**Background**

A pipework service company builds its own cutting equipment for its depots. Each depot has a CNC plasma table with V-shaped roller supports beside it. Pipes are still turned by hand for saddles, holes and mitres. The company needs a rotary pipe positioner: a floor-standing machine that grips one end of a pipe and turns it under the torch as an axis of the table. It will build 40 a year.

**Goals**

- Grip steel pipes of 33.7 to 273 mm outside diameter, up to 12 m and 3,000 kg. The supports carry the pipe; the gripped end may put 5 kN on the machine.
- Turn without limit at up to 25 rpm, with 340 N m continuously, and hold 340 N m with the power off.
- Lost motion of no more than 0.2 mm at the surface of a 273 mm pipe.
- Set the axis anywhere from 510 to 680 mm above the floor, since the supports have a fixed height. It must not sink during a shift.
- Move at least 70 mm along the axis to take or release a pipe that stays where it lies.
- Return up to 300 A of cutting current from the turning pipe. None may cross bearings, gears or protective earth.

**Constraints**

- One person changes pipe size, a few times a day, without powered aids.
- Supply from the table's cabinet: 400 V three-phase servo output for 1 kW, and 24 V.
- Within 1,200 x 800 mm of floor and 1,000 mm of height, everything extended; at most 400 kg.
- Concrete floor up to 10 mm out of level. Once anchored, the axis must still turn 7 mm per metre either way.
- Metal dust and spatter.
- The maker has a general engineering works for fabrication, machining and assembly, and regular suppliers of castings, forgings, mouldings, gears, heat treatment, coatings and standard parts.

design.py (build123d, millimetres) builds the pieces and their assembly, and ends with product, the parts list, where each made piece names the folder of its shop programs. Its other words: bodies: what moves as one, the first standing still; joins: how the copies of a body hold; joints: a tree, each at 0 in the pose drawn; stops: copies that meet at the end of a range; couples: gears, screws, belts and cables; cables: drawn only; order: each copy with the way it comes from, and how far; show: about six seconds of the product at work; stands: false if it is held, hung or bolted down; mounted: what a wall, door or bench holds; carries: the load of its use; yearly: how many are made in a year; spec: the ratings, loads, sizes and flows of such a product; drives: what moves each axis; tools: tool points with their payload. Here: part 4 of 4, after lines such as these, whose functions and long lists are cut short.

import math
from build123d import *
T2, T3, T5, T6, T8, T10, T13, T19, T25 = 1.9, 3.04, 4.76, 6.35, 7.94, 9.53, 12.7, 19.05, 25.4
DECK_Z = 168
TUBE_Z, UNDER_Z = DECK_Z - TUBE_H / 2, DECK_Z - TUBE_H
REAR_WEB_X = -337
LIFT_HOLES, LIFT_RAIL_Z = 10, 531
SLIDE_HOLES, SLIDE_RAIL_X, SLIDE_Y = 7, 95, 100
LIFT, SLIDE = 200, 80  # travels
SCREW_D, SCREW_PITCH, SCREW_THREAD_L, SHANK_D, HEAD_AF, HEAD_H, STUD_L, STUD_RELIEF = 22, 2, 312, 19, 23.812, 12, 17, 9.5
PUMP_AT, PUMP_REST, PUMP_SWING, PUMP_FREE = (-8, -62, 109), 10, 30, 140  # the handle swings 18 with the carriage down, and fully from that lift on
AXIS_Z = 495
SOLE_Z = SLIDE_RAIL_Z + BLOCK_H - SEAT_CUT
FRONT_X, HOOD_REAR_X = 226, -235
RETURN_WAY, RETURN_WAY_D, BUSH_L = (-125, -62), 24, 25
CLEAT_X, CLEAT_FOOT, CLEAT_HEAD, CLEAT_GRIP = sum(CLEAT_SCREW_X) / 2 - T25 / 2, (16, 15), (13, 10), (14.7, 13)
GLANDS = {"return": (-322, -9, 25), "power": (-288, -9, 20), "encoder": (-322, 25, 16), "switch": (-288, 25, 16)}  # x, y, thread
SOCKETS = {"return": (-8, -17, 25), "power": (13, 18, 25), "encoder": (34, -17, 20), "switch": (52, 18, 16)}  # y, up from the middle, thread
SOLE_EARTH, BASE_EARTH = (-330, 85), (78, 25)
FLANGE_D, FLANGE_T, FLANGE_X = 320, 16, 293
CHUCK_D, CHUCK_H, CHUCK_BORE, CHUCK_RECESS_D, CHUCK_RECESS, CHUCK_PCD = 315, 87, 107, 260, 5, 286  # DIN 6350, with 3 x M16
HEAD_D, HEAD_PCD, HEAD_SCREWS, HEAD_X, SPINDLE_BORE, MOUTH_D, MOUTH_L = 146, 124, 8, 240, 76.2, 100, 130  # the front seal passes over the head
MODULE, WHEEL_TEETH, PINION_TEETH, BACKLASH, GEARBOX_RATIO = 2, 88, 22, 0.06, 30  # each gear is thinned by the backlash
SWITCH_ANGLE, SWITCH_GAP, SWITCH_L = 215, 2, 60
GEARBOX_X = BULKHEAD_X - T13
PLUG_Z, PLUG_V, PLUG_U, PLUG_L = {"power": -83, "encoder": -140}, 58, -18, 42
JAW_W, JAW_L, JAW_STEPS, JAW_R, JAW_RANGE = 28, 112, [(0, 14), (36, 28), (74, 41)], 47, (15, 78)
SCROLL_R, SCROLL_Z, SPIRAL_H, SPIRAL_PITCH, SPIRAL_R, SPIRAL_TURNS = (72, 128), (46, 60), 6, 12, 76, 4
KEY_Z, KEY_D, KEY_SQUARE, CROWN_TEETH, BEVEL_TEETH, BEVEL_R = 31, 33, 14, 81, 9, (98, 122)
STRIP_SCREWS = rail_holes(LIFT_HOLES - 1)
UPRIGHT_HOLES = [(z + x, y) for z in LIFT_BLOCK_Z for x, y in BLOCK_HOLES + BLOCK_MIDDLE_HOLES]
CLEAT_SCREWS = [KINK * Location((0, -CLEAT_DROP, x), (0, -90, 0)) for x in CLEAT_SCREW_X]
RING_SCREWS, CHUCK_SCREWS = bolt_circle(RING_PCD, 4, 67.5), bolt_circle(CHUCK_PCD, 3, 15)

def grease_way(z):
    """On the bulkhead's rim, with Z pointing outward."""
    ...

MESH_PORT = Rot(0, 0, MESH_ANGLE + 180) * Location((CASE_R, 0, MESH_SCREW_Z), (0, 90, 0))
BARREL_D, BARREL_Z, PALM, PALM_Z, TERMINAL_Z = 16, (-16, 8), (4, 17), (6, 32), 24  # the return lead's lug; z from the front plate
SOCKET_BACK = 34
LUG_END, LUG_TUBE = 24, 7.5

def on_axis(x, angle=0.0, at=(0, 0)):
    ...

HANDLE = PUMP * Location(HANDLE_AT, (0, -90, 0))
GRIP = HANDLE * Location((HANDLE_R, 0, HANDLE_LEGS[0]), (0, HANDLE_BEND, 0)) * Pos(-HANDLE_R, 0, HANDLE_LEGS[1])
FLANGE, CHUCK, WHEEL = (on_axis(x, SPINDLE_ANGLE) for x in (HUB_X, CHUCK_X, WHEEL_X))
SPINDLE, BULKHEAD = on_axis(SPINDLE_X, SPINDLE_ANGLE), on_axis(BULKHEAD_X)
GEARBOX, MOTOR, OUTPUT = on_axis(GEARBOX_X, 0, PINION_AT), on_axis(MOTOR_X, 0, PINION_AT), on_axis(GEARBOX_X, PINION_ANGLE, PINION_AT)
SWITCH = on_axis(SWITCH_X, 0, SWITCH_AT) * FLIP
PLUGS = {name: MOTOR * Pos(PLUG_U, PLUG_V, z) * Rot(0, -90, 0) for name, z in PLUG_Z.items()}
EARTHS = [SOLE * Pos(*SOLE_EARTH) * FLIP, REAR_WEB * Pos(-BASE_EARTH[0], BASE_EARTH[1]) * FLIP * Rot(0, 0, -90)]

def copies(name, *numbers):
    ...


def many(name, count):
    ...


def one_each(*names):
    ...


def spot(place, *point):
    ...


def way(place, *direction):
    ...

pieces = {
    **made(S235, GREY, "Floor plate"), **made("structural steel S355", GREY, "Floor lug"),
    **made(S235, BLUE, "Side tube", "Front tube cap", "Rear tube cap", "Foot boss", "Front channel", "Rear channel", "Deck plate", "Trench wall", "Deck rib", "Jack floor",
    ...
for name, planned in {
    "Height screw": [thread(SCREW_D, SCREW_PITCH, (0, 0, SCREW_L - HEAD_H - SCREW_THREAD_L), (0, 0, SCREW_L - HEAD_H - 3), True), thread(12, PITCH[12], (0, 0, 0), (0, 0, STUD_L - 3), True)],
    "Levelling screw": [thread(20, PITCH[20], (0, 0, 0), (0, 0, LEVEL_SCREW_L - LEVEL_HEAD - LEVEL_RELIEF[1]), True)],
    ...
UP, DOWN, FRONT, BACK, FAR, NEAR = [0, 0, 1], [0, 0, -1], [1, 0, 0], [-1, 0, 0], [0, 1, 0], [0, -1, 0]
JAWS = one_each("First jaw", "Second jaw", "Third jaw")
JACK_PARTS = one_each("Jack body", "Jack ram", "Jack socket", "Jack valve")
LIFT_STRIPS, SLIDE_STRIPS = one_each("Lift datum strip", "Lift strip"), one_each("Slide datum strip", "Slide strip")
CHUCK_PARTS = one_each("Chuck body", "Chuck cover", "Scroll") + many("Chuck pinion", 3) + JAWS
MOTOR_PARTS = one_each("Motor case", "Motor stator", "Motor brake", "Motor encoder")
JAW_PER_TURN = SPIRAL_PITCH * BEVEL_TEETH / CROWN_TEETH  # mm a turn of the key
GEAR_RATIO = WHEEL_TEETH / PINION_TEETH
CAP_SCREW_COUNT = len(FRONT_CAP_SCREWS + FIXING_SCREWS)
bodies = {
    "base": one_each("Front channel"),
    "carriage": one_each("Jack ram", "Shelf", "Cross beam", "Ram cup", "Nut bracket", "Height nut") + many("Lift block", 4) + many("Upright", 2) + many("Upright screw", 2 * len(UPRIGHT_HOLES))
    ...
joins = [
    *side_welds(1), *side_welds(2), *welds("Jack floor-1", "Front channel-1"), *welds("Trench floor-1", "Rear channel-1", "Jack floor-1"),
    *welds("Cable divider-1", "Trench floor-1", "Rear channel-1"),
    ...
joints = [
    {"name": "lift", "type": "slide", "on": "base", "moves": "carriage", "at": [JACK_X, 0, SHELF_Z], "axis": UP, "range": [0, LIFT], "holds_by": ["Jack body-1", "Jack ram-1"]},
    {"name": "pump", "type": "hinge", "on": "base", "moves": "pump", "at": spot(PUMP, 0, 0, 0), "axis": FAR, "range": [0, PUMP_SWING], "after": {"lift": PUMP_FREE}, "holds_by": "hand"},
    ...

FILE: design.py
stops = [
    {"joint": "lift", "at": 0, "between": ["Screw foot-1", "Deck plate-1"]}, {"joint": "lift", "at": LIFT, "between": ["Jack ram-1", "Jack body-1"]},
    {"joint": "slide", "at": 0, "between": ["Stop sleeve-1", "Bumper-1"]}, {"joint": "slide", "at": SLIDE, "between": ["Stop sleeve-1", "Bumper-2"]},
    {"joint": "clamp", "at": 0, "between": ["Clamp lever-1", "Clamp pad-1"]}, {"joint": "pump", "at": 0, "between": ["Jack socket-1", "Jack body-1"]},
    {"joint": "release", "at": 0, "between": ["Jack valve-1", "Jack body-1"]},
]

couples = [
    {"follows": "pinion", "drive": "spindle", "ratio": -GEAR_RATIO, "between": ["Pinion-1", "Gear wheel-1"]},
    {"follows": "rotor", "drive": "pinion", "ratio": GEARBOX_RATIO, "between": ["Gearbox input-1", "Gearbox output-1"], "unit": True},
    {"follows": "scroll", "drive": "key", "ratio": -BEVEL_TEETH / CROWN_TEETH, "between": ["Scroll-1", "Chuck pinion-1"]},
    *[{"follows": f"chuck pinion {k}", "drive": "scroll", "ratio": -CROWN_TEETH / BEVEL_TEETH, "between": [f"Chuck pinion-{k}", "Scroll-1"]} for k in (2, 3)],
    *[{"follows": f"jaw {k}", "drive": "scroll", "ratio": -SPIRAL_PITCH / 360, "between": [jaw, "Scroll-1"]} for k, jaw in enumerate(JAWS, 1)],
]

LOOP_X, LOOP_R, SOLE_TOP = -105, 48, SOLE_Z + T13  # the cables hang in loops behind the divider, long enough for full lift and slide


def lead(line, d, finish, *inside):
    """From its end in the headstock through its gland, down to the trench floor, and back along it to its socket."""
    (x, y, _), (lane, up, _) = GLANDS[line], SOCKETS[line]
    floor = UNDER_Z + d / 2 + 1
    return {"d": d, "finish": finish, "through": [
        *[["headstock", list(point), heading] for point, heading in inside], ["headstock", [x, y, SOLE_TOP], DOWN], ["headstock", [x, y, SOLE_Z - 26], DOWN],
        ["base", [LOOP_X - 2 * LOOP_R, lane, floor + 3 * LOOP_R], [1, 0, -0.7]], ["base", [LOOP_X, lane, floor + LOOP_R], DOWN], ["base", [LOOP_X - LOOP_R, lane, floor], BACK],
        ["base", [REAR_WEB_X - T6 + SOCKET_BACK, lane, TUBE_Z + up], BACK]]}


RETURN_Y, RETURN_Z = RETURN_WAY[0], AXIS_Z + RETURN_WAY[1]
EARTH_ENDS = [spot(place, LUG_END, 0, LUG_TUBE / 2 + 0.2) for place in EARTHS]


def put(what, source=None, travel=40):
    return {"put": what if isinstance(what, list) else [what], **({"from": source, "travel": travel} if source else {})}


def pair(name, travel=40):
    """One from each side."""
    return [put(f"{name}-1", NEAR, travel), put(f"{name}-2", FAR, travel)]


def rails(name, holes, source):
    """The near rail is screwed down against its shoulder; the far one is clocked from it, screw by screw."""
    return [step for k in (0, 1) for step in (put(f"{name}-{k + 1}", source), put(many(f"{name} screw", 2 * holes)[k * holes:(k + 1) * holes], source))]


def with_nipple(block, nipple, source):
    """A runner block gets its nipple on the bench, where the nipple has room to turn."""
    return {"group": block.lower(), "steps": [put(block), put(nipple, source, 20)]}


order = [
    *[{"group": f"column {k}", "steps": [put(f"Column-{k}"), put(f"Backing bar-{k}", UP, 600), put(f"Column top-{k}", UP)]} for k in (1, 2)],
    {"group": "base", "steps": [
        put("Front channel-1"), *pair("Side tube"), put("Rear channel-1", BACK, 120), put(many("Trench wall", 2), UP, 120), put("Jack floor-1", DOWN), put("Trench floor-1", DOWN), put("Cable divider-1", UP, 120),
        put(many("Deck rib", 6), UP, 120), put(many("Deck plate", 2), UP), put(many("Foot boss", 4), DOWN), put(many("Front tube cap", 2), FRONT), put(many("Rear tube cap", 2), BACK),
        put("@column 1", UP), put("@column 2", UP), *pair("Gusset"),
        put(many("Levelling screw", 4), UP, 180), put(many("Levelling nut", 4), DOWN, 70),
        put(one_each("Return socket", "Power socket", "Encoder socket", "Switch socket"), BACK, 100),
        put("Earth lug-2", UP, 60), put("Earth washer-2", FRONT), put("Earth stud-1", FRONT), put("Earth nut-1", BACK, 60),
        {"put": many("Strip bed", 2), "in_place": "poured"}, put(LIFT_STRIPS, FRONT), put(many("Strip screw", 2 * len(STRIP_SCREWS)), FRONT),
        *rails("Lift rail", LIFT_HOLES, FRONT)]},
    {"group": "housing", "steps": [  # the front plate is bored before the tail floor goes on
        put("Sole-1"), put("Front plate-1", FRONT), put("Hood-1", UP, 60), put("Nose-1", FRONT), put("Cover bar-1", FRONT, 70), put("Brush box-1", FRONT, 70),
        put(many("Lifting lug", 2), UP, 60), put("Tail floor-1", BACK)]},
    {"group": "front cap", "steps": [put("Front cap-1"), put("Front seal-1", BACK)]},
    {"group": "quill", "steps": [put("Quill-1"), put("Rear bearing cup-1", BACK, 60), put("Front bearing cup-1", FRONT, 70), put("Dowel-6", BACK)]},
    {"group": "bulkhead", "steps": [put("Bulkhead-1"), put("Rear seal-1", BACK, 60), put(one_each("Needle cup", "Needles"), BACK, 70), put(copies("Dowel", 4, 5), BACK)]},
    {"group": "drive", "steps": [
        put("Gear plate-1"), put(one_each("Gearbox case", "Gearbox output", "Gearbox input"), BACK, 70), put(many("Gearbox screw", 4), FRONT),
        {"put": ["Key-1"], "path": [way(OUTPUT, 5, 0, 0), [60, 0, 0]]}, put("Pinion-1", FRONT, 60), put("Pinion washer-1", FRONT), put("Pinion screw-1", FRONT, 50),
        put(MOTOR_PARTS + ["Motor rotor-1"], BACK, 60), put(many("Motor screw", 4), BACK, 200), put("Hub screw-1", NEAR, 60),
        put("Reference switch-1", BACK), put("Switch nut-1", BACK, 60), put("Switch plug-1", BACK),
        put(one_each("Power plug", "Encoder plug"), NEAR, 60)]},
    {"group": "spindle", "steps": [  # on the bench: the cones go on warm, the preload is set, the gears are greased, and the mesh is set before the quill screws are tightened
        put("Spindle-1"), put("Dowel-1", FRONT), put(copies("Dowel", 2, 3), BACK), put("Front bearing cone-1", BACK, 300), put("@quill", BACK, 300),
        put("Rear bearing cone-1", BACK, 110), put("Lock nut-1", BACK, 70),
        put("@bulkhead", BACK, 80), put(many("Quill screw", 6), BACK, 100), put("Gear wheel-1", BACK, 60), put(many("Wheel screw", 6), BACK, 60),
        put("@drive", BACK, 80), put(many("Plate screw", 5), BACK), put("Mesh screw-1", way(BULKHEAD * MESH_PORT, 0, 0, 1), 20)]},
    {"group": "flange", "steps": [put("Chuck flange-1"), put("Dowel bush-1", BACK), put("Return ring-1", BACK), put(many("Ring screw", 4), FRONT, 60)]},  # tightened once the cup has centred the ring
    {"group": "tail", "steps": [put("Tail back-1"), *pair("Tail side"), put("Tail gable-1", FRONT)]},
    {"group": "headstock", "steps": [  # the return lead goes in while the housing is empty, and is bolted to the holder before the cover goes on
        put("@housing"), put("Holder insulator-1", NEAR), put(many("Holder bush", 2), FRONT), put("Brush holder-1", NEAR, 60), put(many("Holder screw", 2), FRONT),
        put("Return lug-1", BACK, 520), put("Cable bush-1", BACK, 480), put("Terminal washer-1", NEAR), put("Terminal bolt-1", NEAR),
        put("Lead cleat-1", BACK, 480), put(many("Cleat screw", 2), way(on_axis(0) * CLEAT_SCREWS[0], 0, 0, 1)),
        put("@spindle", BACK, 720), put("@front cap", FRONT, 90), put(many("Front cap screw", CAP_SCREW_COUNT), FRONT, 90),  # the seal goes on over a fitting cone
        {"put": ["Bulkhead chock-1"], "in_place": "poured"}, put(many("Bulkhead screw", 4), DOWN),
        put("Grease nipple-1", UP), put(many("Long nipple", 2), way(BULKHEAD * grease_way(0), 0, 0, 1), 50),
        put("Flange insulator-1", FRONT, 70), put("@flange", FRONT, 70), put(many("Screw sleeve", HEAD_SCREWS), FRONT), put("Clamp insulator-1", FRONT), put("Clamp ring-1", FRONT),
        put(many("Flange screw", HEAD_SCREWS), FRONT, 60), put("Bore disc-1", FRONT), put(CHUCK_PARTS, FRONT),
        *[{"put": [f"Chuck screw-{k}"], "path": [[-FLANGE_T - 21, 0, 0], way(CHUCK, x / 3, y / 3, 0)]} for k, (x, y) in enumerate(CHUCK_SCREWS, 1)],
        put(many("Brush", 2), NEAR, 70), put(many("Brush spring", 2), NEAR), put("Brush cover-1", NEAR), put(many("Cover screw", 6), NEAR),
        put("Clamp body-1", DOWN), put(many("Clamp screw", 4), DOWN, 60), put(one_each("Return gland", "Large gland") + many("Small gland", 2), DOWN),
        put("Earth lug-1", DOWN), put("Earth washer-1", DOWN), put("Earth bolt-1", DOWN), put("@tail", BACK, 200), put(copies("Tail screw", 1, 2), NEAR), put(copies("Tail screw", 3, 4), FAR)]},
    *[with_nipple(f"Lift block-{k}", f"Angled nipple-{k}", UP) for k in (1, 2, 3, 4)],
    *[with_nipple(f"Slide block-{k}", f"Block nipple-{k}", BACK) for k in (1, 2)], *[with_nipple(f"Slide block-{k}", f"Angled nipple-{k + 2}", FRONT) for k in (3, 4)],
    {"group": "carriage", "steps": [  # all is welded and relieved before the seats of rails and blocks are cut
        put("Shelf-1"), put("Ram cup-1", UP), put("Cross beam-1", DOWN), put(SLIDE_STRIPS, UP), put(many("Stop lug", 2), UP), *pair("Cheek"), *pair("Upright"), put("Nut bracket-1", FRONT),
        put("Bumper-1", FRONT, 30), put("Bumper-2", BACK, 30), *rails("Slide rail", SLIDE_HOLES, UP)]},
    {"group": "release rod", "steps": [put("Release rod-1"), put("Handle pin-1", UP, 60)]},
    {"group": "jack", "steps": [put(JACK_PARTS), put("Jack handle-1", way(HANDLE, 0, 0, 1), 70), put("Socket pin-1", NEAR), put("Handle grip-1", way(GRIP, 0, 0, 1), 100)]},
    put(many("Floor plate", 2)), put(many("Floor lug", 2), UP), put("@base", UP, 180), put("Side screw-1", FAR, 70), put("Side screw-2", NEAR, 70),
    put(many("Hold-down washer", 2), UP, 80), put(many("Hold-down screw", 2), UP, 190), put("@jack", UP, 120), put("@release rod", BACK, 500), put("Valve pin-1", UP, 20),
    # all runner blocks go on their rails first, so their screws are tightened where the rails put them; the bare carriage weighs 29 kg
    *[put(f"@lift block-{k}", UP, 600) for k in (1, 2, 3, 4)], put(many("Cap plate", 2), UP), put(many("Cap washer", 4), UP), put(many("Cap bolt", 4), UP),
    {"put": ["@carriage"], "path": [[0, 0, 80], [450, 0, 0]]}, put(many("Upright screw", 2 * len(UPRIGHT_HOLES)), FRONT),
    put("Height nut-1", DOWN, 60), put(many("Nut screw", 2), UP), put("Screw foot-1", FRONT), put("Height screw-1", UP, 500),
    *[put(f"@slide block-{k}", FRONT, 420) for k in (1, 2, 3, 4)], put("@headstock", UP, 520),  # in slings round the chuck and under the tail
    {"put": many("Block screw", 16), "path": [[0, 0, -110], [-560, 0, 0]]}, put("Clamp pad-1", NEAR, 60), put("Clamp lever-1", NEAR), put("Stop sleeve-1", DOWN, 80), put("Stop screw-1", DOWN, 100),
]

product = {
    "name": "Rotary pipe positioner",
    "yearly": 40,
    "pieces": pieces,
    "bodies": bodies,
    "joins": joins,
    "joints": joints,
    "stops": stops,
    "couples": couples,
    # 3.2 N m x 120 x 0.9 = 345 N m; the amplifier holds the peak under the gearbox's 208 N m x 4
    "drives": [{"joint": "spindle", "by": ["Motor stator-1", "Motor rotor-1"], "rated": 340, "peak": 750, "speed": 150, "brake": True}],
    "tools": [{"on": "Chuck body-1", "at": spot(CHUCK, 0, 0, CHUCK_H + JAW_STEPS[0][1]), "payload_kg": 500}],

    # Supplies, all from the cutting machine's cabinet, which has their breakers and fuses; the cables end at the sockets in the rear channel.
    #   400 V three-phase from the servo amplifier, 2.5 A rated, limited to 5.5 A, with its overload cut-out: motor, by the power cable (4 x 1.5 mm2)
    #   24 V 0.5 A from the amplifier's brake output: spring brake, by the power cable's screened pair (2 x 0.75 mm2)
    #   5 V 0.2 A from the amplifier's feedback input: absolute encoder and the winding's PTC, by the encoder cable
    #   24 V 0.1 A from the control, and back to its reference input: inductive switch, by the switch cable
    #   plasma return, 300 A at most: pipe, chuck, flange, return ring, brushes, the holder's terminal, 70 mm2 lead, return socket;
    #     all of it is insulated from spindle and frame, so none of it crosses a bearing or an earth lead
    #   protective earth: the motor's in the power cable, and a 16 mm2 bond from headstock to base; the host's earth goes under the earth stud's nut
    # The host's two-channel emergency stop opens the amplifier's safe-torque-off inputs and the brake output.
    "cables": [
        lead("power", 11, "orange rubber", (spot(PLUGS["power"], 0, 0, PLUG_L), NEAR), ((*GLANDS["power"][:2], AXIS_Z - 48), DOWN)),
        lead("encoder", 7, "green rubber", (spot(PLUGS["encoder"], 0, 0, PLUG_L), NEAR), ((-343, 2, AXIS_Z - 38), DOWN)),
        lead("switch", 5, "black rubber", (spot(SWITCH, 0, 0, SWITCH_L + 28), BACK), ((-240, -10, AXIS_Z - 45), [-1, 1, -0.3])),
        lead("return", 15, "black rubber", *[((x, RETURN_Y, RETURN_Z), BACK) for x in (FRONT_X + BARREL_Z[0], CLEAT_X, GEARBOX_X - 60)], ((-292, -52, RETURN_Z), [-1, 1.2, 0])),
        {"d": 7, "finish": "green rubber", "through": [["headstock", EARTH_ENDS[0], FRONT], ["base", [LOOP_X - 60, BASE_EARTH[0], DECK_Z + 20], DOWN],
                                                       ["base", [LOOP_X - 60 - LOOP_R, BASE_EARTH[0], DECK_Z + 20 - LOOP_R], BACK], ["base", [REAR_WEB_X + 36, BASE_EARTH[0], DECK_Z + 32], BACK],
                                                       ["base", EARTH_ENDS[1], DOWN]]},
    ],
    "order": order,
    "show": [
        {"move": {"lift": PUMP_FREE, "pump": PUMP_SWING}, "seconds": 1}, {"move": {"height screw": -360 * PUMP_FREE / SCREW_PITCH, "pump": 0}, "seconds": 0.8},
        {"move": {"key": 360 * 20 / JAW_PER_TURN, "clamp": 60}, "seconds": 0.6}, {"move": {"slide": SLIDE}, "seconds": 0.8}, {"move": {"key": 0, "clamp": 0}, "seconds": 0.6},
        {"move": {"spindle": 360}, "seconds": 2.4, "steady": True},
    ],
    "carries": [{"on": JAWS, "newtons": 5000}],
    "stands": False, "mounted": many("Floor plate", 2),  # anchored through their slots
    "spec": {"grams": 315000,
             "volts": 400, "watts": 1000, "mates": [["Chuck flange-1", "PCD 286"]], "loads": [{"joint": "spindle", "newton_metres": 340}]},
}
